Hand-over after the customer visit

The customer equips distribution centres with driverless trucks and sells them from a catalogue. They want an autonomous reach truck that stores and fetches pallets by itself, and that a seated person can drive by hand when the site's system is down. They expect to take 300 a year.

**Loads.** 1,600 kg at a 600 mm load centre, on EN 13698-1 pallets (800 × 1,200 mm) entered from the 800 mm end. The forks must hang on an ISO 2328 class 2A fitting.

**Racks.** The top beam is at 7,200 mm, and the forks need 250 mm above a beam to put a pallet down. The full 1,600 kg goes on beams up to 4,800 mm, and 1,200 kg on the top one. The truck must correct ±70 mm sideways at the rack.

**Space.** Aisles are 3,400 mm between pallets. Doorways are 1,800 mm wide and 4,400 mm high. Under that same headroom it also feeds conveyors 2,000 mm high.

**Pace.** At least 1.3 m/s empty, and 0.35 m/s lifting the full load. Six hours' work between charges at a mean draw of 2.4 kW. The sites have 48 V, 200 A docking chargers.

**Floor.** Indoors, dry, level concrete without ramps. Joints stand up to 5 mm proud. Some sites have suspended floors, so the empty truck with its battery may weigh 4,200 kg at most.

**Safety.** People on foot share the aisles, whichever way the truck travels. ISO 3691-4 applies when it drives itself, ISO 3691-1 when a person drives, and ISO 22915-3 for stability.

**Money.** Works cost of 48,000 euros a truck, battery and sensors included. They will pay no more than 60,000 euros in all for tooling.

---

**7.4 m of lift through a 4.4 m doorway**

The top beam plus 250 mm puts the forks at 7,450 mm. They rest at 60 mm, so I need 7,390 mm of lift. With two mast stages, rails filling the doorway would be about 4,310 mm long. After 1,000 mm of overlap between the stages and 1,075 mm for the fork carriage, they give some 6,550 mm, which is too little. So the mast has three nested stages: two strokes of 2,750 mm, then 2,755 mm of carriage travel inside the inner stage, 8,255 mm together.

The conveyors need the forks at 2,250 mm under the same 4,400 mm, so the mast can hardly grow. The carriage therefore rises first, on its own central cylinder.

**Pushing the load out**

The pallet travels between the legs, which stand 910 mm apart. At the rack it must clear their tips. I can put a scissor mechanism on the fork carriage or move the whole mast.

With the mast moving, the load hangs 811 mm from the rails' middle, so the moment is 15.7 kN × 0.811 m = 12.7 kN m. A scissor reaching 534 mm would raise that to 21.1 kN m, at full height, before its own weight. I move the mast. Run out by 534 mm, the fork face stands 60 mm beyond the leg tips.

All three stages use one rolled channel, 140 × 50 × 16 mm. Two of them, taken at their roller-stub holes, see 59 MPa from the load's moment. The legs' reach tracks are the same channel, so all sixteen rollers are one type. That saves cost and stock. Welded frames are never quite parallel, so each roller stands on a shim pack of 0 to 4 mm.

The load alone puts 18.8 kN on each front reach roller (15.7 kN × 1,316 / 550, halved). A 40 × 20 mm bar backs the track flange there. Two 40/25 mm cylinders push the carriage, one each side so that it doesn't skew.

**Oil that finds its own order**

One valve spool feeds all three lift cylinders, so pressure must set the sequence. I estimate 290 kg for the fork carriage and forks, 300 kg for the inner stage and 325 kg for the middle one.

- Central cylinder, 63 mm bore, lifting at 2:1 through a chain: 2 × 1,890 kg × 9.81 = 37 kN, or 119 bar.
- Two side plungers, 45 mm: 2 × 2,190 + 325 = 4,705 kg, or 46 kN and 145 bar.

The centre moves first, and the relief valve at 190 bar leaves room above both. At 40 l/min either set lifts the forks at 0.42 m/s or slightly more. That takes 9.7 kW of oil power at 145 bar from a 14 kW motor.

A side rod extended 2,750 mm buckles at 55 kN, taken as pinned at both ends, and carries 23 kN. The single carriage chain carries 18.5 kN against a breaking load of 127 kN.

Hoses and cables run over acetal pulleys beside the chain sheaves, between the same stages as the chains, so they keep their length at every height.

**A wheel that turns under a motor that doesn't**

One driven, steered wheel stands at the cab end and two load wheels at the legs. Steering ±90° lets the truck pivot about the middle of its load axle.

If the traction motor turned with the wheel, its heavy cables would twist through 180°. I stand it on the deck, on the steering axis. Its pinion drives a spur wheel and a bevel pair, 20.05:1 in all. At 1,600 rpm the 360 mm tyre runs at 1.5 m/s.

At the brief's limit of 5,800 kg laden, 2% rolling resistance and 0.3 m/s² ask for 2.9 kN, or 520 N m at the wheel. The 6.5 kW motor gives about 740 N m.

Turning the wheel at standstill is harder. If it carries 60% of an empty truck of 3,665 kg, 21.6 kN, scrub at a friction of 0.6 is about 0.6 × 21.6 kN × 0.13 m / 4 = 420 N m. The steering drive is rated at 350 N m and peaks at 700, so such turns draw briefly on the peak.

The deck is a large plate that warps a little in welding. The slewing ring and the traction and steering motors therefore centre in a separate milled plate, screwed underneath after painting.

**Weight where it helps**

The 48 V, 400 Ah battery weighs 750 kg in its ballasted case. It stands across the truck, 890 mm behind the load axle, and gives 667 kg m. The load drawn in takes 538 kg m, but run out it takes 1,392. The chassis and four cast-iron slabs near the drive wheel must supply the rest, and capacity must fall with height. The controller weighs the load by lift pressure and bars the reach beyond its chart.

**Making 300 a year**

The tooling limit settles the processes. The chassis, mast and carriages are laser-cut plate and sawn sections, welded. The large covers are vacuum-formed ABS with drafted sides, because I expect an injection mould for one of them to take most of the 60,000 euros. Hubs, gear column and gear cover are sand-cast iron, then machined. Motors, valves, forks, battery, seat and sensors are bought.

**Eyes on all sides**

Safety scanners look out of the bumper, from beside each leg, and under the reach carriage toward the forks. With one on the right leg alone, the left flank would be blind when the cab end swings that way. A detection takes the torque off the traction and pump motors, closes the brake and drops the valves' supply, so the mast stops too. The scanner under the carriage needs a steel shoe, whose sole runs 20 mm above the floor. Two skids beside the drive wheel are lower still, at 12 mm.

Without a screen the cab would be open toward the mast, whose moving stages shear past each other within a driver's reach when it is drawn in. A 6 mm sheet of clear polycarbonate closes it from the battery lid to the overhead guard. I take the driver's shoulder at the seat back, 208 mm from the seat's middle. Round the sheet's nearer edge and the mast's fin, the middle stage is then 403 + 357 + 163 = 923 mm away, and an arm reaches 850.

**Putting it together, and taking it apart**

The drive unit goes in from below and the motors from above. The battery slides in from the side. The reach carriage rolls in from the leg tips. The mast is then lowered between its cheeks and held by sixteen bolts and eight dowels. For service the traction motor lifts out with its pinion on, and the drive wheel drops through an opening in the belly plate.

**Against the brief**

- Rated load, 1,600 kg at 600 mm: sized for; proof load to be tested. The fork fitting is class 2A.
- Pallets: met, 800 mm wide between legs 910 mm apart leaves 55 mm a side, and the forks, 560 mm over both blades, enter the 600 mm between the outer blocks.
- Fork height: met, 8,315 mm against 7,450.
- Capacity at the rack: to be tested. With the mast run out I estimate 1,600 kg to 5,500 mm of lift and 1,350 kg at the top. I also expect the mast to bend about 100 mm there.
- Side correction: met, ±80 mm where ±70 is asked.
- Aisle: met, 1,828 turning radius + 1,018 to the pallet's far corner + 200 clearance = 3,046 mm, within 3,400.
- Doorway: height met, 3,942 mm under 4,400. The truck is 1,704 mm wide over its two side scanners. That fits with 48 mm a side, but whether the truck steers itself through must be tried. Its tracking error and the scanners' fields for that gap have to be worked out first.
- Conveyors: met, forks at 2,815 mm before the mast grows, and 2,250 is enough.
- Lifting speed: met by calculation, 0.42 m/s for the 0.35 required.
- Travel speed: met by calculation with the cab leading, 1.5 m/s empty, above the 1.3 wanted. Missed with the forks leading, where the safety controller allows 0.6 m/s at most, and 0.3 while the lowered forks shade the scanner. Whenever the forks lead, it holds them at least 150 mm up, and lowers them only at the pallet's place. A pallet's underside hangs 100 mm below the forks' top, so it is then at 60 + 150 - 100 = 110 mm, and the scanner looks out at 53 mm. Question to the buyer: may longer runs be cab first, since the truck can turn round in the aisle?
- Six hours: met by calculation, 14.4 of 19.2 kWh. The charging plate takes 48 V, 200 A.
- Mass: met by calculation, 3,665 kg as the sum of the groups, below 4,200. The first truck goes on the scales.
- Floor joints: to be checked on the first truck. The skids have 12 mm under them on new tyres, less what the tyres squash. They need 5 mm for a joint, and half as much again for the lean when the opposite load wheel stands on it, 7.5 mm in all. Tyres must be changed before the gap under either skid of the standing, empty truck falls to 8 mm, and ramps are ruled out.
- ISO 3691-4: to be tested, with scanners on both flanks.
- ISO 22915-3: to be tested.
- ISO 3691-1: to be tested. Behind the screen the mast's moving stages are 923 - 850 = 73 mm beyond a seated driver's reach.
- Works cost and tooling: not costed. Both must be added up before release, against 48,000 euros a truck and 60,000 for tooling. The shared channel and rollers, the laser-cut weldments and the vacuum-formed covers serve both. Two small injection moulds, the tank's rotational mould and the casting patterns also count toward the tooling.

design.py (build123d, millimetres) builds the pieces and their assembly, and ends with product, the parts list, where each made piece names the folder of its shop programs. Its other words: bodies: what moves as one, the first standing still; joins: how the copies of a body hold; joints: a tree, each at 0 in the pose drawn; stops: copies that meet at the end of a range; loops: pins that close a linkage; couples: gears, screws, belts and cables; rolls: how it runs on the floor; cables: drawn only; order: each copy with the way it comes from, and how far; show: about six seconds of the product at work; along: threaded on before the wire is fixed; carries: the load of its use; yearly: how many are made in a year; spec: the ratings, loads, sizes and flows of such a product; drives: what moves each axis; tools: tool points with their payload; unit: two parts of one bought reducer or screw; tolerances: datums, sizes and fits that matter, by piece. Part 1 of 7:

FILE: design.py
"""Autonomous reach truck, 1.6 t, triplex mast. x to the right, y from the bumper's nose toward the forks, z up."""

import math
from functools import cache

from build123d import *


# ---------------------------------------------------------------- travels
REACH, LIFT, SHIFT = 534, 8255, 80
STAGE_STROKE = 2750
FREE_LIFT = LIFT - 2 * STAGE_STROKE
TILT_DOWN, TILT_UP, STEER = 2, 4, 90
PAYLOAD, LOAD_CENTRE = 1600, 600
# Load chart, for the 4% of ISO 22915-3 with the mast's bending: 1600 kg to full height with the mast drawn in; run out, 1600 kg to a lift of 5500, 1450 to 7000, 1350 at the top.
# The controller weighs the load by the lift pressure, and bars the reach beyond the chart.

# ---------------------------------------------------------------- chassis and cab
HALF, FRONT = 635, 125
BOW_ANGLE, BOW_FLAT, CORNER_R = 12, 60, 100
SHELL_T, SKIRT_T, SKIRT_OUT = 6, 10, 4
INSIDE = HALF - SHELL_T
BELLY_Z, BELLY_T, BELLY_HOLE = 60, 15, 440
BELT_Z, DECK_Z, DECK_T = 250, 505, 25
BULKHEAD_Y, BULKHEAD_T = 750, 10
ROOT_GAP = 1  # each side of the bulkhead, so that the shell goes down past it; the weld fills it
BAY_Y = BULKHEAD_Y + BULKHEAD_T
HOSE_WAY = (-20, 190, 128, 213, 20)  # through the bulkhead to the mast
SWEEP_LEFT = [(760, 1112), (640, 1105), (520, 1070), (420, 985), (350, 860), (290, 660)]  # y, z of the red shell's edge
SWEEP_FRONT = [(-604, 553), (-577, 518), (-530, DECK_Z), (-300, DECK_Z), (-70, DECK_Z), (28, 515), (114, 532), (200, 557), (287, 595), (373, 651), (459, 723), (511, 770), (564, 820)]  # x, z
SWEEP_RIGHT = [(290, 907), (420, 985), (580, 1065), (760, 1112)]
TRIM_EDGE = [(-83, 672), (29, 685), (116, 710), (202, 753), (289, 817), (376, 893), (463, 991), (515, 1060)]
TRIM_T, TRIM_R, TRIM_ANGLE, BEAD = 4, 60, 2, (3, 12)  # the bead's wall, and how far it comes down the sheet
POST_FLAT, POST_BACK, PANEL_Z, WEB_Y, WEB_T = 40, 420, 1330, 372, 6
GRIP_Z, GRIP_W, GRIP_ALONG = (1553, 1956), 54, POST_FLAT + 54
POST_COVER_Z, POST_COVER_T, POST_COVER_ANGLE, POST_COVER_LAP = (1650, 1990), 3, 60, 30
GUARD_Z, GUARD_BACK, GUARD_T, BEAM_H, BEAM_T = 2115, 912, 15, 87, 10
SLAT_Y, SLAT = (590, 665, 740, 815), (8, 45)
ROOF_T, ROOF_BACK, HOOD_TOP, NOSE_Y = 8, 540, 2300, 100
ROOF_HOOD = [(-592, 530, 40), (-592, 205, 105), (-115, 131, 100), (0, 8, 62), (115, 131, 100), (592, 205, 105), (592, 530, 40)]
POST_WAY, ROOF_WAY, DECK_WAYS, SEAT_WAY = (570, 236), (518, 266), [(-75, 0, 612, 668), (215, 275, 585, 640)], (150, 620)  # for cables
ROOF_Z = GUARD_Z + ROOF_T
SKIN, DRAFT, RIM, TRIM = 3, 2, 15, 1.5  # the formed covers' wall, draft, how far their tools run on below the trim line, and the gap under it
FLOOR_T, MAT_T, HATCH = 6, 20, (-560, -200, 310, 735)
COVER_BOX, COVER_Z = (-150, 520, 215, 745), 783
PILLAR_D, SEAT_PILLARS = 25, [(x, y) for x in (-100, 470) for y in (275, 670)]
PILLAR_FLATS, PILLAR_STUD = 24, (12, 30)  # the seat's pillars are screwed in, since one stands over the slewing ring
HOOD_PILLARS = [(s * x, y) for s in (-1, 1) for x, y in ((295, 198), (430, 470))]
BEAM_SCREWS, BEAM_SCREW_Z = (100, 180, 215, 297), GUARD_Z - 12  # from the middle of the guard's front beam; they blank its tapped holes for lamps and signs
TRAY_T, BATTERY, BATTERY_Y = 12, (1223, 283, 784), 769
BAY_END = BATTERY_Y + BATTERY[1]
LID_Z, LID_Y, LID_LIP, DOOR_Z = 1180, (690, 972), 1075, (251, 1112)
RADIO_AT, LID_GAPS = (370, 949), [(-480, 275, 58)]  # from x to x, the gap to the drawn-in mast; ISO 3691-1: 50 for a hand, since the screen keeps the arm out
SCREEN, SCREEN_T, SCREEN_POST, SCREEN_POST_X = (-630, 630, 1188, 2110), 6, (40, 12, 280), 560  # x and z of the clear sheet between cab and mast; it clears the hood's flange and screws below, and the radio behind
SOCKET_X, SOCKET_Y, LEAD_Z, LEAD_X, LEAD_Y = (520, 385), 1008, 1100, (532, 552), 692  # the battery's main and charge plugs, in the open behind the lid, and the main leads' way down beside the motor cover
LEAD_WAY, LEAD_DROP, FUSE_WAY = (512, 596, 1045, 1122, 20), (505, 570, 672, 716), (72, 718)  # through the bulkhead, down through the deck and up to the fuse: each passes a 95 mm2 lug
CHARGE_AT, CHARGE_WAYS = (690, 545), [(675, 600), (705, 600)]  # y, z of the charging plate on the welded shell, and of its leads behind it
HOOD_BOX, CONSOLE_BOX = (-205, 606, 690, 917), (379, 748, 905, 1315)
CONSOLE = [(-660, 915), (-525, 955, 60), (-445, 1105, 200), (-335, 1168, 150), (-212, 1175, 26), (-212, 1232, 26), (-370, 1282, 150), (-660, 1296)]
CONSOLE_ARM_Y, CONSOLE_ARM_ENDS, CONSOLE_BOLTS = (486, 648), (-238, 1115), [(y, z) for y in (525, 615) for z in (1135, 1258)]  # the steel under the console's top: its nose's x and its foot's z
BRACE_Y, BRACE_EDGE = 570, [(-598, 950, 8), (-480, 1165, 60), (-245, 1222)]
BRACE_WINDOW = [(-595, 1010, 8), (-495, 1190, 30), (-395, 1238, 8), (-595, 1250, 12)]
HOOD_ARCH = [(602, 1140), (588, 1362, 60), (300, 1442, 700), (40, 1396, 400), (-172, 1238, 60), (-192, 1140)]
HOOD_ARM = [(575, 1140), (560, 1332, 40), (270, 1306, 800), (-148, 1213, 30), (-166, 1140)]
SEAT_Y, SEAT_TOP = (257, 687), 935
SEAT_CUSHION = [(-88, SEAT_TOP, 25), (300, SEAT_TOP, 20), (300, 1030, 20), (170, 1042, 300), (-88, 1018, 40)]
SEAT_BACK = [(304, SEAT_TOP, 20), (432, SEAT_TOP, 20), (448, 1340, 24), (378, 1386, 24), (276, 1215, 160), (304, 1060, 200)]
SEAT_SIDE = [(228, 940, 15), (412, 940, 15), (416, 1128, 34), (340, 1128, 34), (332, 1012, 14), (300, 1008, 14), (253, 1076, 8), (170, 1012, 8)]
KEYPAD, KEYPAD_Y, KEYPAD_BUTTONS = [(-550, 1573), (-432, 1573), (-470, 1800, 60), (-492, 1853, 10), (-550, 1853, 8)], (335, 496), [(-514, z) for z in (1648, 1717, 1786)]
BUMPER_OUT, BUMPER_AHEAD, BUMPER_END, BUMPER_T, BUMPER_Z = 86, 25, 700, 5, (75, 205)
WINDOW_HALF, WINDOW_Z, EDGE_H, EDGE_T = 510, (108, 178), 30, 14
SIDE_SCANNER, SCANNER_GUARD, ARM, RIB = (796, 1198.5), 112, (100, 45, 6), (20, 40)  # midway along the leg boxes, so that one box with its cable hole serves both sides
TUBE_WALL, BRACKET_T, PEDESTAL = 3, 6, (88, 12)

# ---------------------------------------------------------------- legs
AXLE_Y, LOAD_TYRE, LOAD_X = 1800, (285, 100, 220), 532
AXLE_Z = LOAD_TYRE[0] / 2
SPAR_X, SPAR_T, LEG_BOX_END, LEG_WALL, FENDER_R, FENDER_T = 505, 20, AXLE_Y - 163, 6, 161, 6
LOAD_BEARING, LOAD_SEAT, HUB_RECESS = (45, 100, 25), 6, (128, 182, 32)  # 6309
RAIL_H, RAIL_W, RAIL_T = 140, 50, 16
ROLLER_D, ROLLER_B, ROLLER_RACE, STUB_D, STUB_PILOT, ROLLER_ROOM = 107.7, 31, 80, 60, 24, 39  # rollers are picked from graded diameters for 0.3 of play in their channel
# Each welded frame is straightened until its webs are parallel within 0.8, painted and gauged. The shim packs, 0 to 4 under each roller, then take up 4 either way in its width.
STUB_COLLAR, ROLLER_SHIM, SIDE_PLAY = (72, 4), (75, 2), 0.5  # the play is between each thrust roller and its web
TRACK_Z, TRACK_END, TRACK_BAR = 160, 2010, (40, 20, 700)  # the bar backs the flange that the front rollers bear on
REACH_STOP, BUFFER, SPAR_WINDOWS = (40, 100, 20), (20, 10), [(y, y + 215, 112, 208, 40) for y in (830, 1085, 1340)]

# ---------------------------------------------------------------- drive unit, about the steering axis
STEER_Y, DRIVE_TYRE = 368, (360, 130, 270)
WHEEL_Z = DRIVE_TYRE[0] / 2
SPUR_M, SPUR_TEETH, BEVEL_TEETH = 2.5, (21, 67), (7, 44)
STEER_M, STEER_TEETH, STEER_SIDE = 4, (21, 105), -10
BACKLASH = 0.1  # in modules
BEVEL_X = SPUR_M * sum(SPUR_TEETH) / 2
STEER_MOTOR_R = STEER_M * sum(STEER_TEETH) / 2
COLUMN_X, COLUMN_R, NECK_HALF, SNOUT_D, SNOUT_X = (70, 163), 124, 70, 120, 2
CHAMBER_D, CHAMBER_X, LEAD_IN, COVER_BOLT_R, COVER_END = 208, 82, 1, 114, 204
OIL_PLUG, DRAIN_AT, OIL_Z, GEAR_VENT = 12, (0, -90), 394, (190, 0)  # one oil bath up to the spur wheel: drained at the cover, filled to the plug in the pan's side, vented through the lid
PAN_Z, PAN_FLOOR, PAN_R, PAN_ROOM = (365, 410), (11, 16), 110, (40, 88)  # floors and rooms: under the pinion, under the wheel
SPUR_Z, SPUR_B, STEER_GEAR_T = 383, 24, 25
SLEW_Z, SLEW_D, SLEW_BOLT_R = PAN_Z[1] + STEER_GEAR_T, (140, 220, 300), (85, 135)
SLEW_RING_H, SLEW_BOLT_SEAT = 28, 17
PAN_BOLTS = [(x, s * y) for x, y in ((-45, 80), (60, 97), (155, 89)) for s in (1, -1)]
PAN_DOWELS, NECK_BOLTS = [(-92, 0), (BEVEL_X, 99)], [(x, y) for x in (88, 145) for y in (-48, 48)]
DIAMOND_LAND, DIAMOND_PLAY, DIAMOND_PRESS = 1.5, 0.03, 0.025  # the second dowel, r6 in H7, is relieved towards the first, and so takes up 0.08 either way in their distance
INNER_BEARING, OUTER_BEARING, BEVEL_BEARING = (50, 90, 22), (40, 80, 20), (35, 62, 76)  # 30210, 30208, a pair of 33007 back to back
INNER_X, OUTER_X, BEVEL_Z, HUB_X, SHIM_T, COVER_SEAL_X = 14, 160, 294, (-45, -25), 1, 159
MOTOR_PILOT, STEER_PILOT, SNOUT_WAY, NECK_WAY, PAN_HOLE, DOWEL = 110, 96, 78, 52, 54, 8
GEAR_BORE, SPUR_HUB, PINION_HUB, STEER_GEAR_HOLE = 25.02, 46, (50, 38), 64
NECK_SEAL, SCREW_SEAL, LID_SEAL = (62, 3), (14, 2), (210, 2.5)  # O-rings, bore and cord: under the pan round the bevel bearing and round each neck screw, and under the lid
NECK_RECESS, SCREW_RECESS, LID_GROOVE = (70, 2.3), (19.4, 1.5), (3, 2, 4)  # diameter and depth; the groove's width, depth, and how far its middle runs outside the pan's rooms
MOTOR_SEAL, RUNNER_BORE, RUNNER_TRACK, RUNNER_H = (60, 75, 8), 34.96, 7, 28  # the seal runs on a ring that is larger than the pinion, so that the motor comes out with its pinion on
WHEEL_SPLINE, SPLINE_X = (1.5, 30), (124, 154)  # involute: module, teeth
BEVEL_SPLINE, MOTOR_SPLINE = (6, 28, 34, 7), (6, 16, 20, 4)  # ISO 14: count, minor and major diameter, width
GEAR_KEY = (8, 7, 32, 3.3)  # DIN 6885: width, height, length, depth in the hub
BEVEL_THREAD, BEVEL_NUT, NUT_ROOM = (25, 1.5), (38, 9), 52
SLEW_SPIGOT, REGISTER, REGISTER_PLAY, SLEW_PLAY = 150, 3, 0.04, 0.14  # the slewing ring is centred in the steering gear and in the drive plate, whose sleeves centre both motors
DRIVE_PLATE, DRIVE_PLATE_BOLTS, SLEEVE_WALL = (324, 144, 15), [(172, -40), (172, 40), (-110, 78)], (6, 8)  # its disc, its arm's width and its thickness; a sleeve's wall in the plate and above it
SWITCH_R, SWITCH_ANGLES, SWITCH_TRACK = 170, (37, 135), (45, 127, 16, 4)  # a track in the steering gear comes under one switch in left turns, under the other in right: from, to, width, depth
WHEEL_WAY = (-190, 0, STEER_Y - 190, STEER_Y + 190, 20)  # in the belly plate: the wheel is drawn off its shaft and lowered here

# ---------------------------------------------------------------- hydraulic supply
PUMP_AT, MOUNT_R, MOUNT_H, PUMP_PLATE_T = (385, 545), 138, 20, 8
TANK_AT, TANK, TANK_WALL, FILTER_AT = (430, 470), (300, 340, 290), 5, (430, 385)
SUCTION_AT, SUCTION_D, GROMMET_D = (540, PUMP_AT[1]), 32, 38
FAN_AT, VENT_D, VENT_PITCH = (494, 350), 10, 14
STRAP_X, STRAP_W, STRAP_T, STRAP_SINK = -80, 40, 3, 4
BALLAST_AT, BALLAST, BALLAST_SLABS = (-395, 350), (300, 280, 52), 4

# ---------------------------------------------------------------- reach carriage and mast
SLED_Y, SLED_Z, SLED_FLOOR, SLED_T, SLED_ROLLERS = (800, 1390), (80, 232), 12, 20, (820, 1370)
REACH_BORE, REACH_ROD_D, REACH_BALL, REACH_MOUNT = 40, 25, 62, (84, 20, 31)  # the mount's width, thickness and half its screws' pitch
REACH_PIN_Y, REACH_PIN_D, REACH_EYE, REACH_EAR_T = 1335, 20, (52, 20), 15
FORK_SCANNER_Y, SCANNER_BRIDGE, BRIDGE_HOLE = 1172, (120, 52, 6), (0, 30, 40)
SHOE, SHOE_T, SHOE_W, SHOE_WEB_Y = [(995, 60), (1047, 60), (1104, 20), (1222, 20), (1270, 36)], 8, 110, 1112  # y, z of the underside of the shoe that guards the scanner; its ramp lies in the blind quarter, its nose under the scan plane
SLED_X = SPAR_X - RAIL_T - ROLLER_ROOM
CHEEK_Y, CHEEK_T, BOX_TOP_T = 1055, 20, 10
MAST_HALF, MAST_Y, STAGE_X, STAGE_Y = 320, 1245, RAIL_T + ROLLER_ROOM, 5
RAIL_Z = {"Outer": (80, 3840), "Middle": (90, 3850), "Inner": (100, 3930)}
RAIL_X = {stage: MAST_HALF - k * STAGE_X for k, stage in enumerate(RAIL_Z)}
RAIL_Y = {stage: MAST_Y + k * STAGE_Y for k, stage in enumerate(RAIL_Z)}
ROLLER_Z = (80, 830)  # above the stage's foot
TIE_T, TIE_Z, TIE_HALF, TIE_FRONT, TIE_GAP = 20, (1130, 3440, 3585), 375, 975, (158, 1090, 1237)
SEAT_Z, SEAT_T = 700, 25
STIFFENER_T, STIFFENER_DEPTH, STIFFENER_Z, GUSSET = 6, (150, 50), (400, 3380), (150, 200, 12)  # the outer stage's fins, and the gussets under the rams
MAST_BOLT_Y, MAST_BOLT_Z, MAST_DOWEL_Z, MAST_DOWEL = 28, (295, 335, 570, 610), (258, 647), (16, 35)
RAM_X, RAM_Y, FREE_Y, FREE_SEAT_Z = 210, 1186, 1215, 640
BARREL_D, BORE_D, ROD_D, COLLAR_D, GLAND_THREAD = 75, 63, 45, 82, (68, 2)
SEAL, SEAL_LIP, PISTON_SEAL_Z, GLAND_SEAL_Z, ROD_SEAL_Z = (5, 8), 0.4, 27, 20, 60  # U-seals: section, height, and how far a free lip stands out
PORT, PORT_Z, VENT_Z, SPINE = (16, 1.5), 18, 8, (52, 10, 70)
SOCKET, WELD_BEVEL, ROD_SEAT, ROD_LEAD = 12, 5, 5, (1.5, 2.5)  # the collar's socket, the base's weld groove, the piston's register, the seals' lead-in on the rod
BASE_H, SPIGOT_H, PISTON_H, COLLAR_H, GLAND_H, GLAND_LIP, ROD_PROUD = 40, 8, 45, 86, 82, 8, 5
YOKE, YOKE_T, YOKE_L, YOKE_PIN, YOKE_FLOOR = (60, 220), 8, 80, 118, 20
YOKE_WINDOW = (YOKE_T - YOKE[0] / 2, YOKE[0] / 2 - YOKE_T, YOKE_FLOOR, YOKE[1] - YOKE_T, 9)
CHAIN_R, CHAIN_D, CHAIN_B, ANCHOR_Z = 80, 18, 32, (-50, 38, 86)  # leaf chain BL644; an anchor's tip, fork and top
HOSE_D, LIFT_HOSE_D, PIN_D, SHEAVE_B, SHEAVE_BEARING = 12, 17, 30, 40, (30, 55, 34)
PUMP_HOSE_D, LIFT_BEND, ELBOW_PORT_X, MANIFOLD_AT, MANIFOLD_PITCH = 20, 60, 13, (-109, 1073), 28  # LIFT_BEND: the tightest centre line of a lift hose
PIN_HOLE = PIN_D + 0.05
GROOVES, PULLEY_B, PULLEY_GAP = (7.7, 21.5, 39.3), 51, 0.3
PULLEY_RECESS = (38, 7)  # the pin's end washer lies sunk in the pulley, and so clears the hat tie and the head plate
HAT_Z, HAT_T, HAT_BOW = (3080, 3243), 10, (90, 1105)
HEAD_FRONT, HEAD_HALF, HEAD_BAND, BAND_T = 1020, (200, 315), 62, 8
GUIDE_PAD = (100, 60, 12)  # greased pads on the head plate guide the inner stage sideways; each is set in its slots to the thrust rollers' play
GUIDE_SCREWS, GUIDE_SLOT, GUIDE_WASHER = [(80, y) for y in (-16, 16)], 4, (10.5, 20, 2)  # from the pad's face; the slots' travel; ISO 7089
INNER_TIE_Z, INNER_TIE = (185, 505, 1389, 1984, 3820), (110, 15)
ANCHOR_ANGLE = (100, 110, 20, 304)  # legs, wall, length
RISER_AT, RISER_D = (35, 1035), 76
MAST_LAMP_AT, STAGE_SWITCH_Z, STAGE_SWITCH, SWITCH_BAND, CLAMP_EAR = (135, 1000), 3220, (-50, -22, 25, 49, -20, 20), (2, 20), 44  # the switch stands outside the way of the inner stage's anchor angle
STAGE_TARGET, TARGET_GAP, TARGET_SCREW_PITCH = (28, 40, 22), 8, 22  # the switch's coded target rides on the hat tie, and faces it when the middle stage is down
ENCODER_AT, ENCODER_Z, ENCODER_POST, WIRE_AT = (-180, 1040), 1715, (80, 50), (-180, 1052)
DUCT_DEPTH, DUCT_WALL = 40, 2
DUCT_X, DUCT_Y, DUCT_Z, DUCT_TIES = (-571, -511, -485, -413), 1290, (900, 3875, 3940), (960, 2320, 3460)
DUCT_WINDOW = (-520, -470, 30, 68, 4)
DUCT_CABLES, CLEAT, CLEAT_Z, CLEAT_SCREWS = ((10, -458), (5, -438)), (64, 130, 40), 2855, (25, 45)  # diameter and x of the cables that the cleat holds below their moving loop
POST_GROMMET, POST_GROMMET_Z = (25, 36, 3), 2735  # hole, head and its height

# ---------------------------------------------------------------- fork carriage
FORK_FACE, FORK, FORK_Z = 1536, (1115, 100, 45), 15  # ISO 2328 class 2A
FORK_SPANS = (560, 710)  # over the blades, at the notches; the forks stand at the first, for the 800 end of an EN 13698-1 pallet
LIP, NOTCH, FORK_HOOK, FORK_BAR = (16, 13, 20), (19, 13), (70, 42), (165, 40)  # ISO 2328 class 2: the bars' lip (width, height, slope) and notches; the hooks' width and height
LATCH_THREAD, LATCH_FOOT, LATCH_PIN, LATCH_LIFT, TIP_SENSOR, FORK_SOCKET_Z = (24, 1.5), 8, 16, 14, (24, 40, 7), 250
APRON_T, APRON_HALF, APRON_NECK, APRON_Z, APRON_WINDOW = 25, 370, 185, (91, 498), (215, 270, 392)
NECK_RELIEF = (40, 5)  # the radius in which the apron's neck runs into its shoulders, and the land between it and the fork bar's weld
APRON_Y = FORK_FACE - FORK[2]
HOOK, HOOK_HALF, LINER_T, LINER_FLOOR = (54, 40, 10), 240, 4.5, 9
HOOK_RELIEF = 5  # off the lower hook's leg toward the mast, which so clears the inner rails when the laden forks tilt down
FRAME_T, FRAME_HALF, FRAME_Z = 25, 320, (127, 620)
FRAME_Y = APRON_Y - APRON_T - HOOK[2] - LINER_T
APRON_TOP, LATCH_Y = FRAME_Z[1] + LINER_FLOOR + HOOK[2], APRON_Y - 9
CARRIAGE_X, CARRIAGE_T, CARRIAGE_Y, CARRIAGE_Z, CARRIAGE_ROLLERS = RAIL_X["Inner"] - STAGE_X, 20, (1275, 1390), (105, 760), (185, 685)
PIVOT, PIVOT_D, BUSH_D, EAR_T = (1345, 540), 40, 46, 25
TILT_PIN, TILT_PIN_D, SHIFT_AXIS = (1398, 200), 20, (1463.5, 330)
TILT_KEY, TILT_KEY_Y, TILT_KEY_SUNK = (20, 12, 125), 1321, 7  # DIN 6885, across the tilt block's foot and so far in the base: it takes the thrust, 38 kN with the rated load, at 75 MPa
CARRIAGE_RIB, CARRIAGE_RIB_Y, HOSE_SLOT = (12, 70), 1316, (-24, 24, 1333, 1363, 10)  # the rib stands under the top plate, between the chain's anchor and the hoses
LUG_X, LUG_T, SLIPPER, SLIPPER_TRAVEL = 31, 15, (28, 32, 3), 6
SHIFT_BORE, SHIFT_BARREL_D, SHIFT_ROD_D = 45, 52, 22  # the cylinder lies sunk in the tilt frame, behind the forks
BACKREST_Z, BACKREST_FLAT, BACKREST_R, BACKREST_BAR, BACKREST_BARS = (330, 650, 1115), (8, 40), 40, (6, 25), 5  # foot, rail and top; ISO 3691-1: no opening over 150
CAMERA_Z, CAMERA_GUARD = 160, (10, 60, FORK[2] - 1)
PALLET_SENSOR_Z, SENSOR_TAB = 80, (45, 64)  # it faces the middle of an EN 13698-1 pallet's end, which is solid up to 144 on the floor and 104 on the lowered forks; the apron's tab: half width, lower edge

# ---------------------------------------------------------------- fasteners and fits
PITCH = {3: 0.5, 4: 0.7, 5: 0.8, 6: 1, 8: 1.25, 10: 1.5, 12: 1.75, 16: 2}
CLEAR = {3: 3.4, 4: 4.5, 5: 5.5, 6: 6.6, 8: 9, 10: 11, 12: 13.5, 16: 17.5}
KEY_PLAY, SPLINE_PLAY = 0.02, 0.08  # in the hub: on a key or a centring bore, and across a spline
SMALL_WASHER, LARGE_WASHER, PANEL_BUSH = (36, 6), (56, 9), 22
PANEL_BUSH_L = 16
BUSH_FIT, FOOT = 0.08, 6
COVER_SCREW, SHOULDER_D, COVER_HOLE = ("cover", 5, SKIN + 5), 6.5, 8  # a shoulder screw: it seats on the steel, and the plastic can move under its head
SEAT_SLEEVE, LIDAR_SLEEVE = (14, 10.5), (8, 5.3)  # compression limiters
TYRE_BAND, BAND_FIT = 8, 0.09  # a press-on tyre's steel band, and the hub's oversize; the bands are ordered 0.2 smaller than drawn, for a fit of 0.3
SEAT_FIT = 0.03  # a housing seat is so much under its bearing: N7
WEB_HOLES, FLOOR_HOLE, BUSHING_D = [(60, GUARD_Z - 1775), (150, GUARD_Z - 1146)], (-540, 715), 22  # cable ways
BOARD, BOARD_AT, BOARD_LIFT = (100, 70), (150, 690), 10
PLUG_X, MINI_FIT_Y, MICRO_FIT_Y = (-33.5, -11, 19.5, 37), 13.9 - BOARD[1] / 2, 8.9 - BOARD[1] / 2  # pin 1 of the Molex Mini-Fit 5569 and Micro-Fit 43045 headers
PLUG_PEGS = ([(x, MINI_FIT_Y - 7.3) for x in (PLUG_X[0] - 2.1, PLUG_X[3], PLUG_X[3] - 8.4)]
             + [(x - dx, MICRO_FIT_Y - 4.32) for x, far in zip(PLUG_X[1:3], (12.86, 18.86)) for dx in (2.16, far)])
BOARD_HOLES = [(sx * (BOARD[0] / 2 - 5), sy * (BOARD[1] / 2 - 5)) for sx in (-1, 1) for sy in (-1, 1)]
UNITS = {  # bought boxes on two feet: width, depth, height, screw
    "Traction inverter": (170, 200, 85, 8), "Pump inverter": (170, 200, 85, 8), "Valve bank": (240, 100, 110, 8), "Steering controller": (90, 110, 55, 6),
    "Converter": (70, 110, 45, 6), "Contactor": (64, 56, 95, 6), "Fuse": (40, 70, 45, 6), "Fuse box": (44, 70, 45, 6), "Fan": (25, 80, 84, 6), "Horn": (80, 80, 35, 6), "Computer": (230, 140, 70, 6),
    "Safety controller": (130, 110, 70, 6), "Diverter valve": (60, 56, 70, 6), "Lift manifold": (30, 110, 40, 6), "Free lift encoder": (50, 44, 80, 6), "Pallet camera": (40, 110, 36, 6),
    "Nose camera": (36, 50, 24, 5), "Charging plate": (120, 250, 26, 6), "Radio": (54, 135, 560, 6), "Pedal": (60, 70, 24, 6), "Cab lamp": (22, 64, 26, 5),
    "Pallet sensor": (26, 36, 34, 6), "Battery socket": (56, 90, 35, 6), "Roof lamp": (50, 90, 62, 6), "Mast lamp": (40, 64, 46, 6)}

X, Y, Z = Vector(1, 0, 0), Vector(0, 1, 0), Vector(0, 0, 1)
SIDES = (-1, 1)
CUT = Mode.SUBTRACT
LOW, HIGH = (Align.CENTER, Align.CENTER, Align.MIN), (Align.CENTER, Align.CENTER, Align.MAX)


# ================================================================ sketch and feature helpers
def polar(r, angle):
    return r * math.cos(math.radians(angle)), r * math.sin(math.radians(angle))


def ring(r, count, first=0):
    return [polar(r, first + 360 * k / count) for k in range(count)]


def both(half):
    """A symmetric outline from its right half."""
    return [*half, *[(-p[0], *p[1:]) for p in reversed(half)]]


def outline(corners, inset=0):
    """A face from corners (x, y) or (x, y, radius), counter-clockwise, drawn in by inset."""
    points, ends = [Vector(c[0], c[1]) for c in corners], []
    for k, corner in enumerate(corners):
        a, b = (points[k] - points[k - 1]).normalized(), (points[(k + 1) % len(points)] - points[k]).normalized()
        turn = math.atan2(a.cross(b).Z, a.dot(b))
        middle = (Z.cross(a) + Z.cross(b)).normalized()
        point = points[k] + middle * (inset / math.cos(turn / 2))
        r = corner[2] - inset * math.copysign(1, turn) if len(corner) > 2 else 0
        back = r * abs(math.tan(turn / 2))
        ends.append((point - a * back, point + middle * math.copysign(r / math.cos(turn / 2) - r, turn), point + b * back, r))
    edges = []
    for k, (start, middle, end, r) in enumerate(ends):
        edges += [Edge.make_line(ends[k - 1][2], start)] + ([Edge.make_three_point_arc(start, middle, end)] if r else [])
    return Face(Wire(edges))


def oblong(x0, x1, y0, y1, r=0, inset=0):
    return outline([(x, y, r) if r else (x, y) for x, y in ((x0, y0), (x1, y0), (x1, y1), (x0, y1))], inset)


def lathe(*corners):
    """The half section of a round piece from (diameter, z) corners."""
    return Plane.XZ * outline([(c[0] / 2, *c[1:]) for c in corners])


def block(x0, x1, y0, y1, z0, z1, mode=Mode.ADD):
    with Locations(((x0 + x1) / 2, (y0 + y1) / 2, (z0 + z1) / 2)):
        Box(abs(x1 - x0), abs(y1 - y0), abs(z1 - z0), mode=mode)


def boss(d, z0, z1, points=((0, 0),), mode=Mode.ADD):
    with Locations(*[(x, y, z0) for x, y in points]):
        Cylinder(d / 2, z1 - z0, align=LOW, mode=mode)


def peg(d, start, way, length, mode=Mode.ADD):
    with Locations(toward(start, way)):
        Cylinder(d / 2, length, align=LOW, mode=mode)


def pierce(d, *points):
    with Locations(*points):
        Circle(d / 2, mode=CUT)


def toward(point, way, x=None):
    """A place whose z points that way."""
    return Location(Plane(origin=point, z_dir=way, x_dir=x) if x else Plane(origin=point, z_dir=way))


def level(z):
    return Pos(0, 0, z)


def across(y):
    """A plate drawn in x and z, its thickness running from y toward the cab."""
    return toward((0, y, 0), -Y, X)


def along(x):
    """A plate drawn in y and z, its thickness running from x to the right."""
    return toward((x, 0, 0), X, Y)


def pair(x, t):
    """Two such plates, their outer faces at plus and minus x."""
    return [along(-x), along(x - t)]


# A track is one skin of a bent or rolled sheet: x, y, heading, [(length, turn), ...]. The metal lies to its left.
def arc(radius, angle):
    return radius * math.radians(abs(angle)), angle


def span(track):
    return sum(length for length, _ in track[3])


def walk(track, s, inset=0):
    """Point and heading at s along a track; past its ends it runs straight on."""
    x, y, heading, steps = track
    for length, turn in [(min(s, 0), 0), *steps, (math.inf, 0)]:
        run = min(s, length)
        swing = turn * run / length if turn else 0
        dx, dy = polar(2 * run / math.radians(swing) * math.sin(math.radians(swing / 2)) if swing else run, heading + swing / 2)
        x, y, heading, s = x + dx, y + dy, heading + swing, s - run
    dx, dy = polar(inset, heading + 90)
    return x + dx, y + dy, heading


def stretch(track, s0, s1):
    steps, at = [], 0
    for length, turn in track[3]:
        run = min(s1, at + length) - max(s0, at)
        steps += [(run, turn * run / length)] if run > 1e-6 else []
        at += length
    return (*walk(track, s0), steps)


def station(track, x):
    """How far along a track that runs to the right it reaches x."""
    low, high = 0, span(track)
    while high - low > 1e-7:
        middle = (low + high) / 2
        low, high = (middle, high) if walk(track, middle)[0] < x else (low, middle)
    return low


def skin(track, inset=0):
    edges, at = [], 0
    for length, turn in track[3]:
        a, m, b = (walk(track, at + length * f, inset)[:2] for f in (0, 0.5, 1))
        edges.append(Edge.make_three_point_arc(a, m, b) if turn else Edge.make_line(a, b))
        at += length
    return edges


def band(track, t, start=0):
    """The section of a sheet on a track."""
    ends = [Edge.make_line(walk(track, s, start)[:2], walk(track, s, start + t)[:2]) for s in (0, span(track))]
    return Face(Wire(skin(track, start) + skin(track, start + t) + ends))


def folded(corners, r, t):
    """The track through the corners of a sheet that is bent with inside radius r, or with a corner's own."""
    legs = [(math.dist(a[:2], b[:2]), math.degrees(math.atan2(b[1] - a[1], b[0] - a[0]))) for a, b in zip(corners, corners[1:])]
    steps, used = [], 0
    for (length, heading), (_, after), corner in zip(legs, legs[1:], corners[1:]):
        turn = (after - heading + 180) % 360 - 180
        radius = (corner[2] if len(corner) > 2 else r) + t * (turn > 0)
        back = radius * math.tan(math.radians(abs(turn) / 2))
        steps, used = [*steps, (length - used - back, 0), arc(radius, turn)], back
    return (*corners[0], legs[0][1], [*steps, (legs[-1][0] - used, 0)])


BOW_R = (HALF - CORNER_R - polar(BOW_FLAT, BOW_ANGLE)[0]) / math.sin(math.radians(BOW_ANGLE)) + CORNER_R
CORNER_Y = FRONT + BOW_R - polar(BOW_R - CORNER_R, BOW_ANGLE)[0] + polar(BOW_FLAT, BOW_ANGLE)[1]


def hoop(out, end, ahead=0):
    """The body's plan, standing out by so much: from y = end on the left, round the bow, to y = end on the right."""
    half = [(end - CORNER_Y + ahead, 0), arc(CORNER_R + out, 90 - BOW_ANGLE), (BOW_FLAT, 0)]
    return -HALF - out, end, -90, [*half, arc(BOW_R + out, 2 * BOW_ANGLE), *half[::-1]]


def plan(out, end, ahead=0):
    return Face(Wire([*skin(hoop(out, end, ahead)), Edge.make_line((HALF + out, end), (-HALF - out, end))]))


def above(track, edge, t):
    """All that lies over a swept edge [(s, z), ...] of a rolled sheet, cut square to the sheet."""
    rates = [(b[1] - a[1]) / (b[0] - a[0]) for a, b in zip(edge, edge[1:])]
    slopes = [rates[0], *(2 * p * q / (p + q) if p * q > 0 else 0 for p, q in zip(rates, rates[1:])), rates[-1]]

    def height(s):
        k = max(0, min(len(rates) - 1, sum(s > e[0] for e in edge) - 1))
        h = edge[k + 1][0] - edge[k][0]
        f = (s - edge[k][0]) / h
        return (1 + 2 * f) * (1 - f) ** 2 * edge[k][1] + f * (1 - f) ** 2 * h * slopes[k] + f * f * (3 - 2 * f) * edge[k + 1][1] + f * f * (f - 1) * h * slopes[k + 1]

    count = round(span(track) / 25)
    stations = [-10 + (span(track) + 20) * k / count for k in range(count + 1)]
    rails = [Edge.make_spline([Vector(*walk(track, s, inset)[:2], height(s)) for s in stations], parameters=stations) for inset in (-t, 2 * t)]
    return Solid.extrude(Face.make_surface_from_curves(*rails), Z * 1000)


def teeth(module, count):
    """The outline of a hobbed 20 degree spur gear, with a tooth on x."""
    pitch, pressure = module * count / 2, math.radians(20)
    base, root, tip = pitch * math.cos(pressure), pitch - 1.235 * module, pitch + module
    flat = (math.pi - BACKLASH) * module / 4

    def flank(r):
        lean = math.acos(min(1, base / r))
        return r, flat / pitch + math.tan(pressure) - pressure - math.tan(lean) + lean

    def foot(f):
        """What the corner of the hob's tooth leaves."""
        slide = f * 1.25 * module / math.tan(pressure)
        return math.hypot(root, slide), (flat + 1.25 * module * math.tan(pressure) + slide) / pitch - math.atan2(slide, root)

    fillet_points = [foot(f) for f in (0, 0.15, 0.3, 0.5, 0.75, 1)]
    start = fillet_points[-1][0]
    side = fillet_points + [flank(start + (tip - start) * f) for f in (0.15, 0.4, 0.7, 1)]
    edges = []
    for k in range(count):
        def at(r, angle):
            return Vector(*polar(r, math.degrees(angle) + 360 * k / count))
        up, down = [at(r, -a) for r, a in side], [at(r, a) for r, a in side[::-1]]
        edges += [Edge.make_spline(up), Edge.make_three_point_arc(up[-1], at(tip, 0), down[0]), Edge.make_spline(down),
                  Edge.make_three_point_arc(down[-1], at(root, math.pi / count), at(root, 2 * math.pi / count - side[0][1]))]
    return Face(Wire(edges))


def channel(h, w, t):
    """A rolled channel with its back on the y axis and its legs toward x."""
    return outline([(0, -h / 2), (w, -h / 2), (w, t - h / 2), (t, t - h / 2), (t, h / 2 - t), (w, h / 2 - t), (w, h / 2), (0, h / 2)])


def box_tube(w, h, t):
    r = 2 * t
    return oblong(-w / 2, w / 2, -h / 2, h / 2, r) - oblong(-w / 2, w / 2, -h / 2, h / 2, r, t)


# ---------------------------------------------------------------- tracks of the rolled and bent sheets
SKIRT_TRACK, SHELL_TRACK, LINING = hoop(SKIRT_OUT, BAY_Y), hoop(0, BAY_Y), hoop(-SHELL_T, BULKHEAD_Y)
POST_SPAN = LINING[3][0][0] + LINING[3][1][0] + POST_FLAT
LEFT_POST_TRACK, RIGHT_POST_TRACK = stretch(LINING, 0, POST_SPAN), stretch(LINING, span(LINING) - POST_SPAN, span(LINING))
BEAM_TRACK = stretch(LINING, POST_SPAN, span(LINING) - POST_SPAN)
BUMPER_TRACK = hoop(BUMPER_OUT, BUMPER_END, BUMPER_AHEAD)
FENDER_TRACK = (FENDER_R, -12, 90, [(12, 0), arc(FENDER_R, 135), (12, 0)])
LID_TRACK = folded([(INSIDE, LID_LIP), (INSIDE, LID_Z), (-INSIDE, LID_Z), (-INSIDE, LID_LIP)], 8, SHELL_T)
HAT_TRACK = folded(both([(RAIL_X["Middle"], RAIL_Y["Middle"]), (HAT_BOW[0], RAIL_Y["Middle"]), HAT_BOW]), 24, HAT_T)
HEAD_CORNERS = [(HEAD_HALF[1], MAST_Y - 5), (HEAD_HALF[1], HEAD_FRONT + 70), (HEAD_HALF[0], HEAD_FRONT)]
HEAD_TRACK = folded(both(HEAD_CORNERS)[::-1], 20, BAND_T)
CORNER_TRACK = folded([(-85, 0), (0, 0), polar(85, 45)], 20, BAND_T)
KEYPAD_TRACK = folded([(-425, KEYPAD_Y[1] + BRACKET_T), (SHELL_T - INSIDE, KEYPAD_Y[1] + BRACKET_T), (SHELL_T - INSIDE, WEB_Y + 12)], 6, BRACKET_T)
POST_COVER_TRACK = (*walk(RIGHT_POST_TRACK, POST_FLAT - 10, -POST_COVER_T), [(10, 0), arc(CORNER_R - SHELL_T + POST_COVER_T, POST_COVER_ANGLE)])
STRAP_TRACK = folded(both([(TANK[1] / 2 + 45, 0), (TANK[1] / 2 + 0.3, 0), (TANK[1] / 2 + 0.3, TANK[2] - STRAP_SINK)])[::-1], 4, STRAP_T)
SHOE_TRACK = folded(SHOE, 1.5 * SHOE_T, SHOE_T)
BACKREST_TRACK = folded(both([(APRON_HALF + BACKREST_FLAT[0], z) for z in BACKREST_Z[::2]]), BACKREST_R, BACKREST_FLAT[0])


def trim_track():
    bow = stretch(LINING, span(LINING) / 2 - arc(BOW_R - SHELL_T, TRIM_ANGLE)[0], span(LINING) - POST_SPAN)
    lead = [(18, 0), arc(TRIM_R, 90 - TRIM_ANGLE), (6, 0)]
    dx, dy, _ = walk((0, 0, -90, lead), span((0, 0, -90, lead)))
    return bow[0] - dx, bow[1] - dy, -90, lead + bow[3]


def console_track():
    """Under the console's top from its nose to the post, and down the post."""
    def under(k, x):
        (x0, z0), (x1, z1) = CONSOLE[k][:2], CONSOLE[k + 1][:2]
        slope = (z1 - z0) / (x1 - x0)
        return z0 + slope * (x - x0) - SKIN * math.hypot(1, slope)

    (nose, foot), wall = CONSOLE_ARM_ENDS, SHELL_T - INSIDE
    gaps = [under(5, x) - under(6, x) for x in (0, 1)]
    knee = gaps[0] / (gaps[0] - gaps[1])
    return folded([(nose, under(5, nose)), (knee, under(5, knee), CONSOLE[6][2] - SKIN - BRACKET_T), (wall, under(6, wall)), (wall, foot)], 1.5 * BRACKET_T, BRACKET_T)


TRIM_TRACK, CONSOLE_TRACK = trim_track(), console_track()
WEB_ENDS = Vector(*walk(RIGHT_POST_TRACK, 8, SHELL_T)[:2]), Vector(INSIDE - SHELL_T, WEB_Y)
WEB_WAY = (WEB_ENDS[1] - WEB_ENDS[0]).normalized()


# ================================================================ where every copy stands
AT, SCREWS = {}, {}
DRIVE = Pos(0, STEER_Y, 0)
WHEEL = DRIVE * toward((0, 0, WHEEL_Z), X, Y)  # z along the drive wheel's axle
BEVEL = DRIVE * Pos(BEVEL_X, 0, 0)
STEERING = DRIVE * Pos(*polar(STEER_MOTOR_R, STEER_SIDE), 0)
LOAD_WHEELS = [toward((s * LOAD_X, AXLE_Y, AXLE_Z), X * s, Y) for s in SIDES]
PUMP = Pos(*PUMP_AT, DECK_Z + MOUNT_H + PUMP_PLATE_T)
BELLY_TOP, TRAY_Z = BELLY_Z + BELLY_T, BELT_Z + TRAY_T
RAMS = [Pos(-RAM_X, RAM_Y, SEAT_Z), Pos(RAM_X, RAM_Y, SEAT_Z), Pos(0, FREE_Y, FREE_SEAT_Z) * Rot(0, 0, 90)]  # left, right, free lift
STROKES = [STAGE_STROKE, STAGE_STROKE, FREE_LIFT / 2]
ROD_FOOT = BASE_H + SPIGOT_H + PISTON_H
GLANDS = [ram * level(ROD_FOOT + stroke) for ram, stroke in zip(RAMS, STROKES)]
YOKES = [gland * level(GLAND_H + ROD_PROUD) for gland in GLANDS]
SHEAVES = [yoke * toward((0, 0, YOKE_PIN), -Y, X) for yoke in YOKES]  # z along the pin, toward the hose pulley
HEAD_Z = RAIL_Z["Middle"][1]
FOOT_Z, CLAMP_Z = INNER_TIE_Z[0] + INNER_TIE[0], INNER_TIE_Z[2] + INNER_TIE[0] + SEAT_T


# The glands, and all screws that clamp metal, are set in medium thread-locker; plugs and taper threads in sealant. Neither is drawn
def screws(name, kind, d, length, places):
    """kind: cap, hex, button, sunk or cover. A screw's z points out of the work."""
    SCREWS[name], AT[name] = (kind, d, length), list(places)


def on(places, points, z=0, down=False):
    return [place * Pos(x, y, z) * Rot(180 * down, 0, 0) for place in places for x, y in points]


def feet(name):
    return [(0, s * (UNITS[name][1] / 2 + 10)) for s in SIDES]


def unit(name, places, length):
    AT[name] = places
    screws(name + " screw", "cap", UNITS[name][3], length, on(places, feet(name), FOOT))


def on_slope(corners, k, f, y):
    """A place on the straight that follows corner k of a cover's side view, z out of the cover."""
    a, b = Vector(corners[k][0], y, corners[k][1]), Vector(corners[k + 1][0], y, corners[k + 1][1])
    return toward(a + (b - a) * f, Y.cross(b - a), Y)


def bearing(name, places):
    AT[name + " inner ring"] = AT[name + " outer ring"] = places


# chassis
AT["Belly plate"], AT["Deck"], AT["Bulkhead"], AT["Battery tray"] = [level(BELLY_Z)], [level(DECK_Z - DECK_T)], [across(BAY_Y)], [level(BELT_Z)]
for name in ("Skirt", "Red shell", "Left post", "Right post", "Post cover", "Side trim", "Trim bead", "Guard beam", "Bumper band", "Keypad bracket", "Motor cover", "Roof hood", "Battery hood", "Console", "Seat base", "Seat cushion", "Seat back", "Seat side"):
    AT[name] = [Location()]
AT["Edge trim"] = AT["Bulkhead"]
screws("Post cover screw", "sunk", 4, 10, [toward((x, y, z), Vector(*polar(1, heading - 90))) for x, y, heading in [walk(RIGHT_POST_TRACK, GRIP_ALONG, -POST_COVER_T)]
                                           for z in (POST_COVER_Z[0] + POST_COVER_LAP / 2, POST_COVER_Z[1] - POST_COVER_LAP / 2)])
AT["Post web"] = [toward((-WEB_ENDS[0].X, WEB_ENDS[0].Y, GUARD_Z), Vector(WEB_WAY.Y, WEB_WAY.X), Vector(-WEB_WAY.X, WEB_WAY.Y)) * Pos(0, DECK_Z - GUARD_Z, 0),
                  toward(WEB_ENDS[0] + Z * GUARD_Z, Z.cross(WEB_WAY), WEB_WAY)]
AT["Guard arm"], AT["Guard rear beam"] = pair(INSIDE - SHELL_T, GUARD_T), [across(GUARD_BACK)]
GUARD_HALF = INSIDE - SHELL_T - GUARD_T
AT["Guard slat"] = [toward((-GUARD_HALF, y, GUARD_Z - SLAT[1] / 2), X, Y) for y in SLAT_Y]
screws("Guard beam screw", "button", 5, 10, [toward((x, y, BEAM_SCREW_Z), Vector(*polar(1, heading - 90))) for x, y, heading in [walk(BEAM_TRACK, span(BEAM_TRACK) / 2 + s * run) for s in SIDES for run in BEAM_SCREWS]])
AT["Roof plate"], AT["Lidar pedestal"] = [level(GUARD_Z)], [Pos(0, NOSE_Y, ROOF_Z)]
AT["Hood pillar"], AT["Seat pillar"] = on([level(ROOF_Z)], HOOD_PILLARS), on([level(DECK_Z)], SEAT_PILLARS)
AT["Pillar stud"] = on([level(DECK_Z + PILLAR_STUD[1] / 2)], SEAT_PILLARS)
AT["Battery lid"] = [across(LID_Y[1])]
AT["Mast screen"], AT["Screen post"] = [across(GUARD_BACK + SCREEN_T)], [Pos(s * SCREEN_POST_X, GUARD_BACK + SCREEN_T + SCREEN_POST[1] / 2, LID_Z) for s in SIDES]
screws("Screen screw", "cover", 5, SCREEN_T + 5, [toward((x, GUARD_BACK + SCREEN_T, GUARD_Z - 27), Y) for x in (-540, -180, 180, 540)]
       + [toward((s * SCREEN_POST_X, GUARD_BACK, LID_Z + z), -Y) for s in SIDES for z in (225, 265)])  # the lower ones are reached over the battery hood
AT["Leg spar"] = pair(SPAR_X + SPAR_T, SPAR_T)
AT["Reach rail"] = [toward((s * SPAR_X, BAY_Y, TRACK_Z), Y, X * -s) for s in SIDES]
AT["Track bar"] = [toward((s * (SPAR_X - TRACK_BAR[0] / 2), TRACK_END - TRACK_BAR[2], TRACK_Z - (RAIL_H + TRACK_BAR[1]) / 2), Y, X) for s in SIDES]
STOP_Y = SLED_ROLLERS[1] + REACH + ROLLER_D / 2 + BUFFER[1]
AT["Reach stop"] = [toward((s * (SPAR_X - RAIL_T), STOP_Y, TRACK_Z), X * -s, Y) for s in SIDES]
AT["Reach buffer"] = [at * toward((0, 0, REACH_STOP[2] / 2), -X) for at in AT["Reach stop"]]
screws("Reach stop screw", "cap", 12, 35, on(AT["Reach stop"], [(REACH_STOP[0] / 2, s * 28) for s in SIDES], REACH_STOP[2]))
AT["Leg box"] = [toward((s * HALF, y, (BELLY_Z + BELT_Z) / 2), Y * s, X * -s) for s, y in zip(SIDES, (LEG_BOX_END, BAY_Y))]
AT["Fender"] = [toward((x, AXLE_Y, AXLE_Z), X, Y) * Rot(0, 0, 30) for x in (-HALF, SPAR_X + SPAR_T)]
AT["Skid"] = [Pos(s * 585, 400, BELLY_Z) * Rot(180, 0, 0) for s in SIDES]
AT["Scanner arm"] = [toward((s * HALF, SIDE_SCANNER[1], 150), X * s, -Z) for s in SIDES]
AT["Scanner guard"], AT["Scanner cap"] = ([Pos(s * SIDE_SCANNER[0], SIDE_SCANNER[1], z) * Rot(0, 0, 90 - 90 * s) for s in SIDES] for z in (95, 215))
AT["Side scanner"] = [cap * Rot(180, 0, 0) for cap in AT["Scanner cap"]]
screws("Side scanner screw", "button", 6, 16, on(AT["Scanner cap"], [(-30, 0), (30, 0)], 5))

# load wheels
AT["Load axle"] = AT["Load hub"] = AT["Load tyre"] = AT["Load tyre band"] = AT["Load spacer"] = LOAD_WHEELS
LOAD_END = LOAD_TYRE[1] - LOAD_SEAT - 4
bearing("Load bearing", [wheel * level(z) for wheel in LOAD_WHEELS for z in (LOAD_SEAT, LOAD_END - LOAD_BEARING[2])])

# drive unit
for name in ("Drive tyre", "Drive tyre band", "Drive hub", "Wheel shaft", "Crown wheel", "Gear column", "Gear cover"):
    AT[name] = [WHEEL]
bearing("Snout bearing", [WHEEL * level(INNER_X)])
bearing("Cover bearing", [WHEEL * level(OUTER_X)])
bearing("Bevel bearing", [BEVEL * level(BEVEL_Z)])
AT["Wheel seal"], AT["Cover plug"] = [WHEEL * level(SNOUT_X + 1)], [WHEEL * level(COVER_END - 9)]
AT["Bearing shim"], AT["Cover seal"] = [WHEEL * level(OUTER_X - SHIM_T)], [WHEEL * level(COVER_SEAL_X)]
AT["Bevel shaft"], AT["Bevel nut"] = [BEVEL], [BEVEL * level(SPUR_Z + SPUR_B - BEVEL_NUT[1])]
AT["Pinion shim"], AT["Crown shim"] = [BEVEL * level(BEVEL_Z - SHIM_T)], [WHEEL * level(INNER_X - SHIM_T)]

AT["Spur wheel"] = [AT["Bevel shaft"][0] * level(SPUR_Z)]
AT["Gear pan"], AT["Steering gear"], AT["Slewing inner ring"], AT["Slewing outer ring"] = [DRIVE * level(PAN_Z[0])], [DRIVE * level(PAN_Z[1])], [DRIVE * level(SLEW_Z)], [DRIVE * level(SLEW_Z)]
AT["Pan dowel"] = on([DRIVE], PAN_DOWELS[:1], PAN_Z[1] - 12)
AT["Diamond pin"] = [DRIVE * Plane((*PAN_DOWELS[1], PAN_Z[1] - 12), Vector(PAN_DOWELS[1]) - Vector(PAN_DOWELS[0]), Z).location]
AT["Traction stator"] = AT["Traction end shield"] = AT["Traction rotor"] = [DRIVE * level(DECK_Z)]
AT["Brake"], AT["Motor pinion"] = [DRIVE * level(DECK_Z + 220)], [DRIVE * level(SPUR_Z)]
AT["Neck seal"], AT["Screw seal"] = [BEVEL * level(PAN_Z[0] + NECK_RECESS[1] / 2)], on([DRIVE], NECK_BOLTS, PAN_Z[0] + SCREW_RECESS[1] / 2)
AT["Lid seal"] = [DRIVE * level(PAN_Z[1] - LID_GROOVE[1] / 2)]
AT["Motor seal"], AT["Seal runner"] = on([DRIVE], [(0, 0)], SLEW_Z - REGISTER - LEAD_IN, True), [DRIVE * level(SPUR_Z + SPUR_B)]
STEER_MESH = 180 + STEER_SIDE + 180 / STEER_TEETH[0] + STEER_SIDE * STEER_TEETH[1] / STEER_TEETH[0]
AT["Steering motor"], AT["Steering shaft"] = [STEERING * level(DECK_Z)], [STEERING * level(DECK_Z) * Rot(0, 0, STEER_MESH)]
AT["Drive plate"] = AT["Traction sleeve"] = [toward((0, STEER_Y, DECK_Z - DECK_T - DRIVE_PLATE[2]), Z, STEERING.position - DRIVE.position)]
AT["Steering sleeve"] = [STEERING * level(DECK_Z - DECK_T - DRIVE_PLATE[2])]
screws("Drive plate screw", "sunk", 10, 35, on(AT["Drive plate"], DRIVE_PLATE_BOLTS, DRIVE_PLATE[2] + DECK_T))
AT["Steering pinion"] = [STEERING * level(PAN_Z[1] + 2) * Rot(0, 0, STEER_MESH)]
AT["Gear key"] = [AT["Steering pinion"][0] * toward((8.5, 0, PINION_HUB[1] / 2), X, Z)]
AT["Oil plug"] = [WHEEL * Pos(*DRAIN_AT, COLUMN_X[1] + 12), BEVEL * toward((0, -PAN_R, OIL_Z), -Y) * Pos(0, 0, -1)]
AT["Steering switch"] = on([DRIVE], [polar(SWITCH_R, angle) for angle in SWITCH_ANGLES], DECK_Z)
screws("Wheel bolt", "hex", 12, 40, on([WHEEL], ring(48, 6), HUB_X[0], True))
screws("Gear cover screw", "cap", 8, 30, on([WHEEL], ring(COVER_BOLT_R, 8, 22.5), COLUMN_X[1] + 12))
screws("Neck screw", "sunk", 12, 40, on([DRIVE], NECK_BOLTS, PAN_Z[0] + PAN_FLOOR[1]))
screws("Pan screw", "sunk", 10, 45, on([DRIVE], PAN_BOLTS, SLEW_Z))
screws("Inner slewing screw", "cap", 10, 35, on([DRIVE], ring(SLEW_BOLT_R[0], 6, 30), SLEW_Z + SLEW_BOLT_SEAT))
screws("Outer slewing screw", "sunk", 10, 55, on([DRIVE], ring(SLEW_BOLT_R[1], 8, 22.5), DECK_Z))
screws("Traction motor screw", "cap", 10, 30, on([DRIVE], ring(122, 4), DECK_Z + 12))
screws("Brake screw", "cap", 6, 60, on(AT["Brake"], ring(55, 3), 46))
screws("Steering motor screw", "cap", 8, 30, on([STEERING], ring(72, 4, 35), DECK_Z + 10))

# hydraulic supply and ballast
MOUNTS = ring(MOUNT_R, 3, 190)
AT["Pump plate"], AT["Pump motor"], AT["Pump end shield"], AT["Pump"] = [PUMP * level(-PUMP_PLATE_T)], [PUMP], [PUMP], [PUMP]
AT["Rubber mount"] = on([Pos(*PUMP_AT, DECK_Z)], MOUNTS)
screws("Mount screw", "cap", 8, 16, on([PUMP], MOUNTS))
screws("Pump motor screw", "cap", 10, 25, on([PUMP], ring(92, 4, 45), -PUMP_PLATE_T, True))
screws("Pump screw", "cap", 10, 30, on([PUMP], [(0, -53), (0, 53)], -14, True))
AT["Tank"], AT["Return filter"] = [Pos(*TANK_AT, BELLY_TOP)], [Pos(*FILTER_AT, BELLY_TOP + TANK[2])]
AT["Tank grommet"] = [Pos(*SUCTION_AT, BELLY_TOP + TANK[2])]
AT["Tank strap"] = [toward((TANK_AT[0] + STRAP_X - STRAP_W / 2, TANK_AT[1], BELLY_TOP), X, Y)]
screws("Strap screw", "cap", 8, 16, on(AT["Tank"], [(STRAP_X, s * (TANK[1] / 2 + 30)) for s in SIDES], STRAP_T))
AT["Ballast"] = [Pos(*BALLAST_AT, BELLY_TOP + k * BALLAST[2]) for k in range(BALLAST_SLABS)]
screws("Ballast bolt", "cap", 12, 220, on(AT["Ballast"][-1:], [(-90, 0), (90, 0)], BALLAST[2]))

# electrics and cab
unit("Traction inverter", [toward((-465, BULKHEAD_Y, 345), -Y, X)], 16)
unit("Pump inverter", [toward((-285, BULKHEAD_Y, 345), -Y, X)], 16)
unit("Valve bank", [toward((60, BULKHEAD_Y, 290), -Y, X)], 16)
unit("Horn", [toward((-130, BULKHEAD_Y, 400), -Y, X)], 16)
unit("Contactor", [Pos(-85, 560, DECK_Z)], 16)
unit("Fuse", [Pos(-5, 700, DECK_Z) * Rot(0, 0, 90)], 16)
unit("Fuse box", [Pos(300, 705, DECK_Z) * Rot(0, 0, 90)], 16)
unit("Fan", [Pos(*FAN_AT, DECK_Z)], 16)
unit("Converter", [Pos(45, 580, DECK_Z)], 16)
unit("Steering controller", [Pos(150, 555, DECK_Z)], 16)
unit("Computer", [Pos(-170, 370, ROOF_Z)], 12)
unit("Safety controller", [Pos(230, 370, ROOF_Z)], 12)
unit("Nose camera", [toward((0, NOSE_Y - 22, GUARD_Z), -Z, Y)], 12)
unit("Radio", [Pos(*RADIO_AT, LID_Z) * Rot(0, 0, 90)], 12)
unit("Pedal", [Pos(-465, y, DECK_Z + FLOOR_T) for y in (410, 620)], 12)
unit("Cab lamp", [AT["Post web"][1] * Pos(24, GUARD_Z - 1775, WEB_T)], 12)
unit("Roof lamp", [toward((420, 495, GUARD_Z), -Z, Y)], 12)
unit("Charging plate", [toward((HALF, *CHARGE_AT), X, Y)], 12)
AT["Driver board"], AT["Board cover"] = [Pos(*BOARD_AT, DECK_Z + BOARD_LIFT)], [Pos(*BOARD_AT, DECK_Z)]
AT["Board standoff"] = on(AT["Board cover"], BOARD_HOLES)
screws("Board screw", "cap", 3, 6, on(AT["Driver board"], BOARD_HOLES, 1.6))
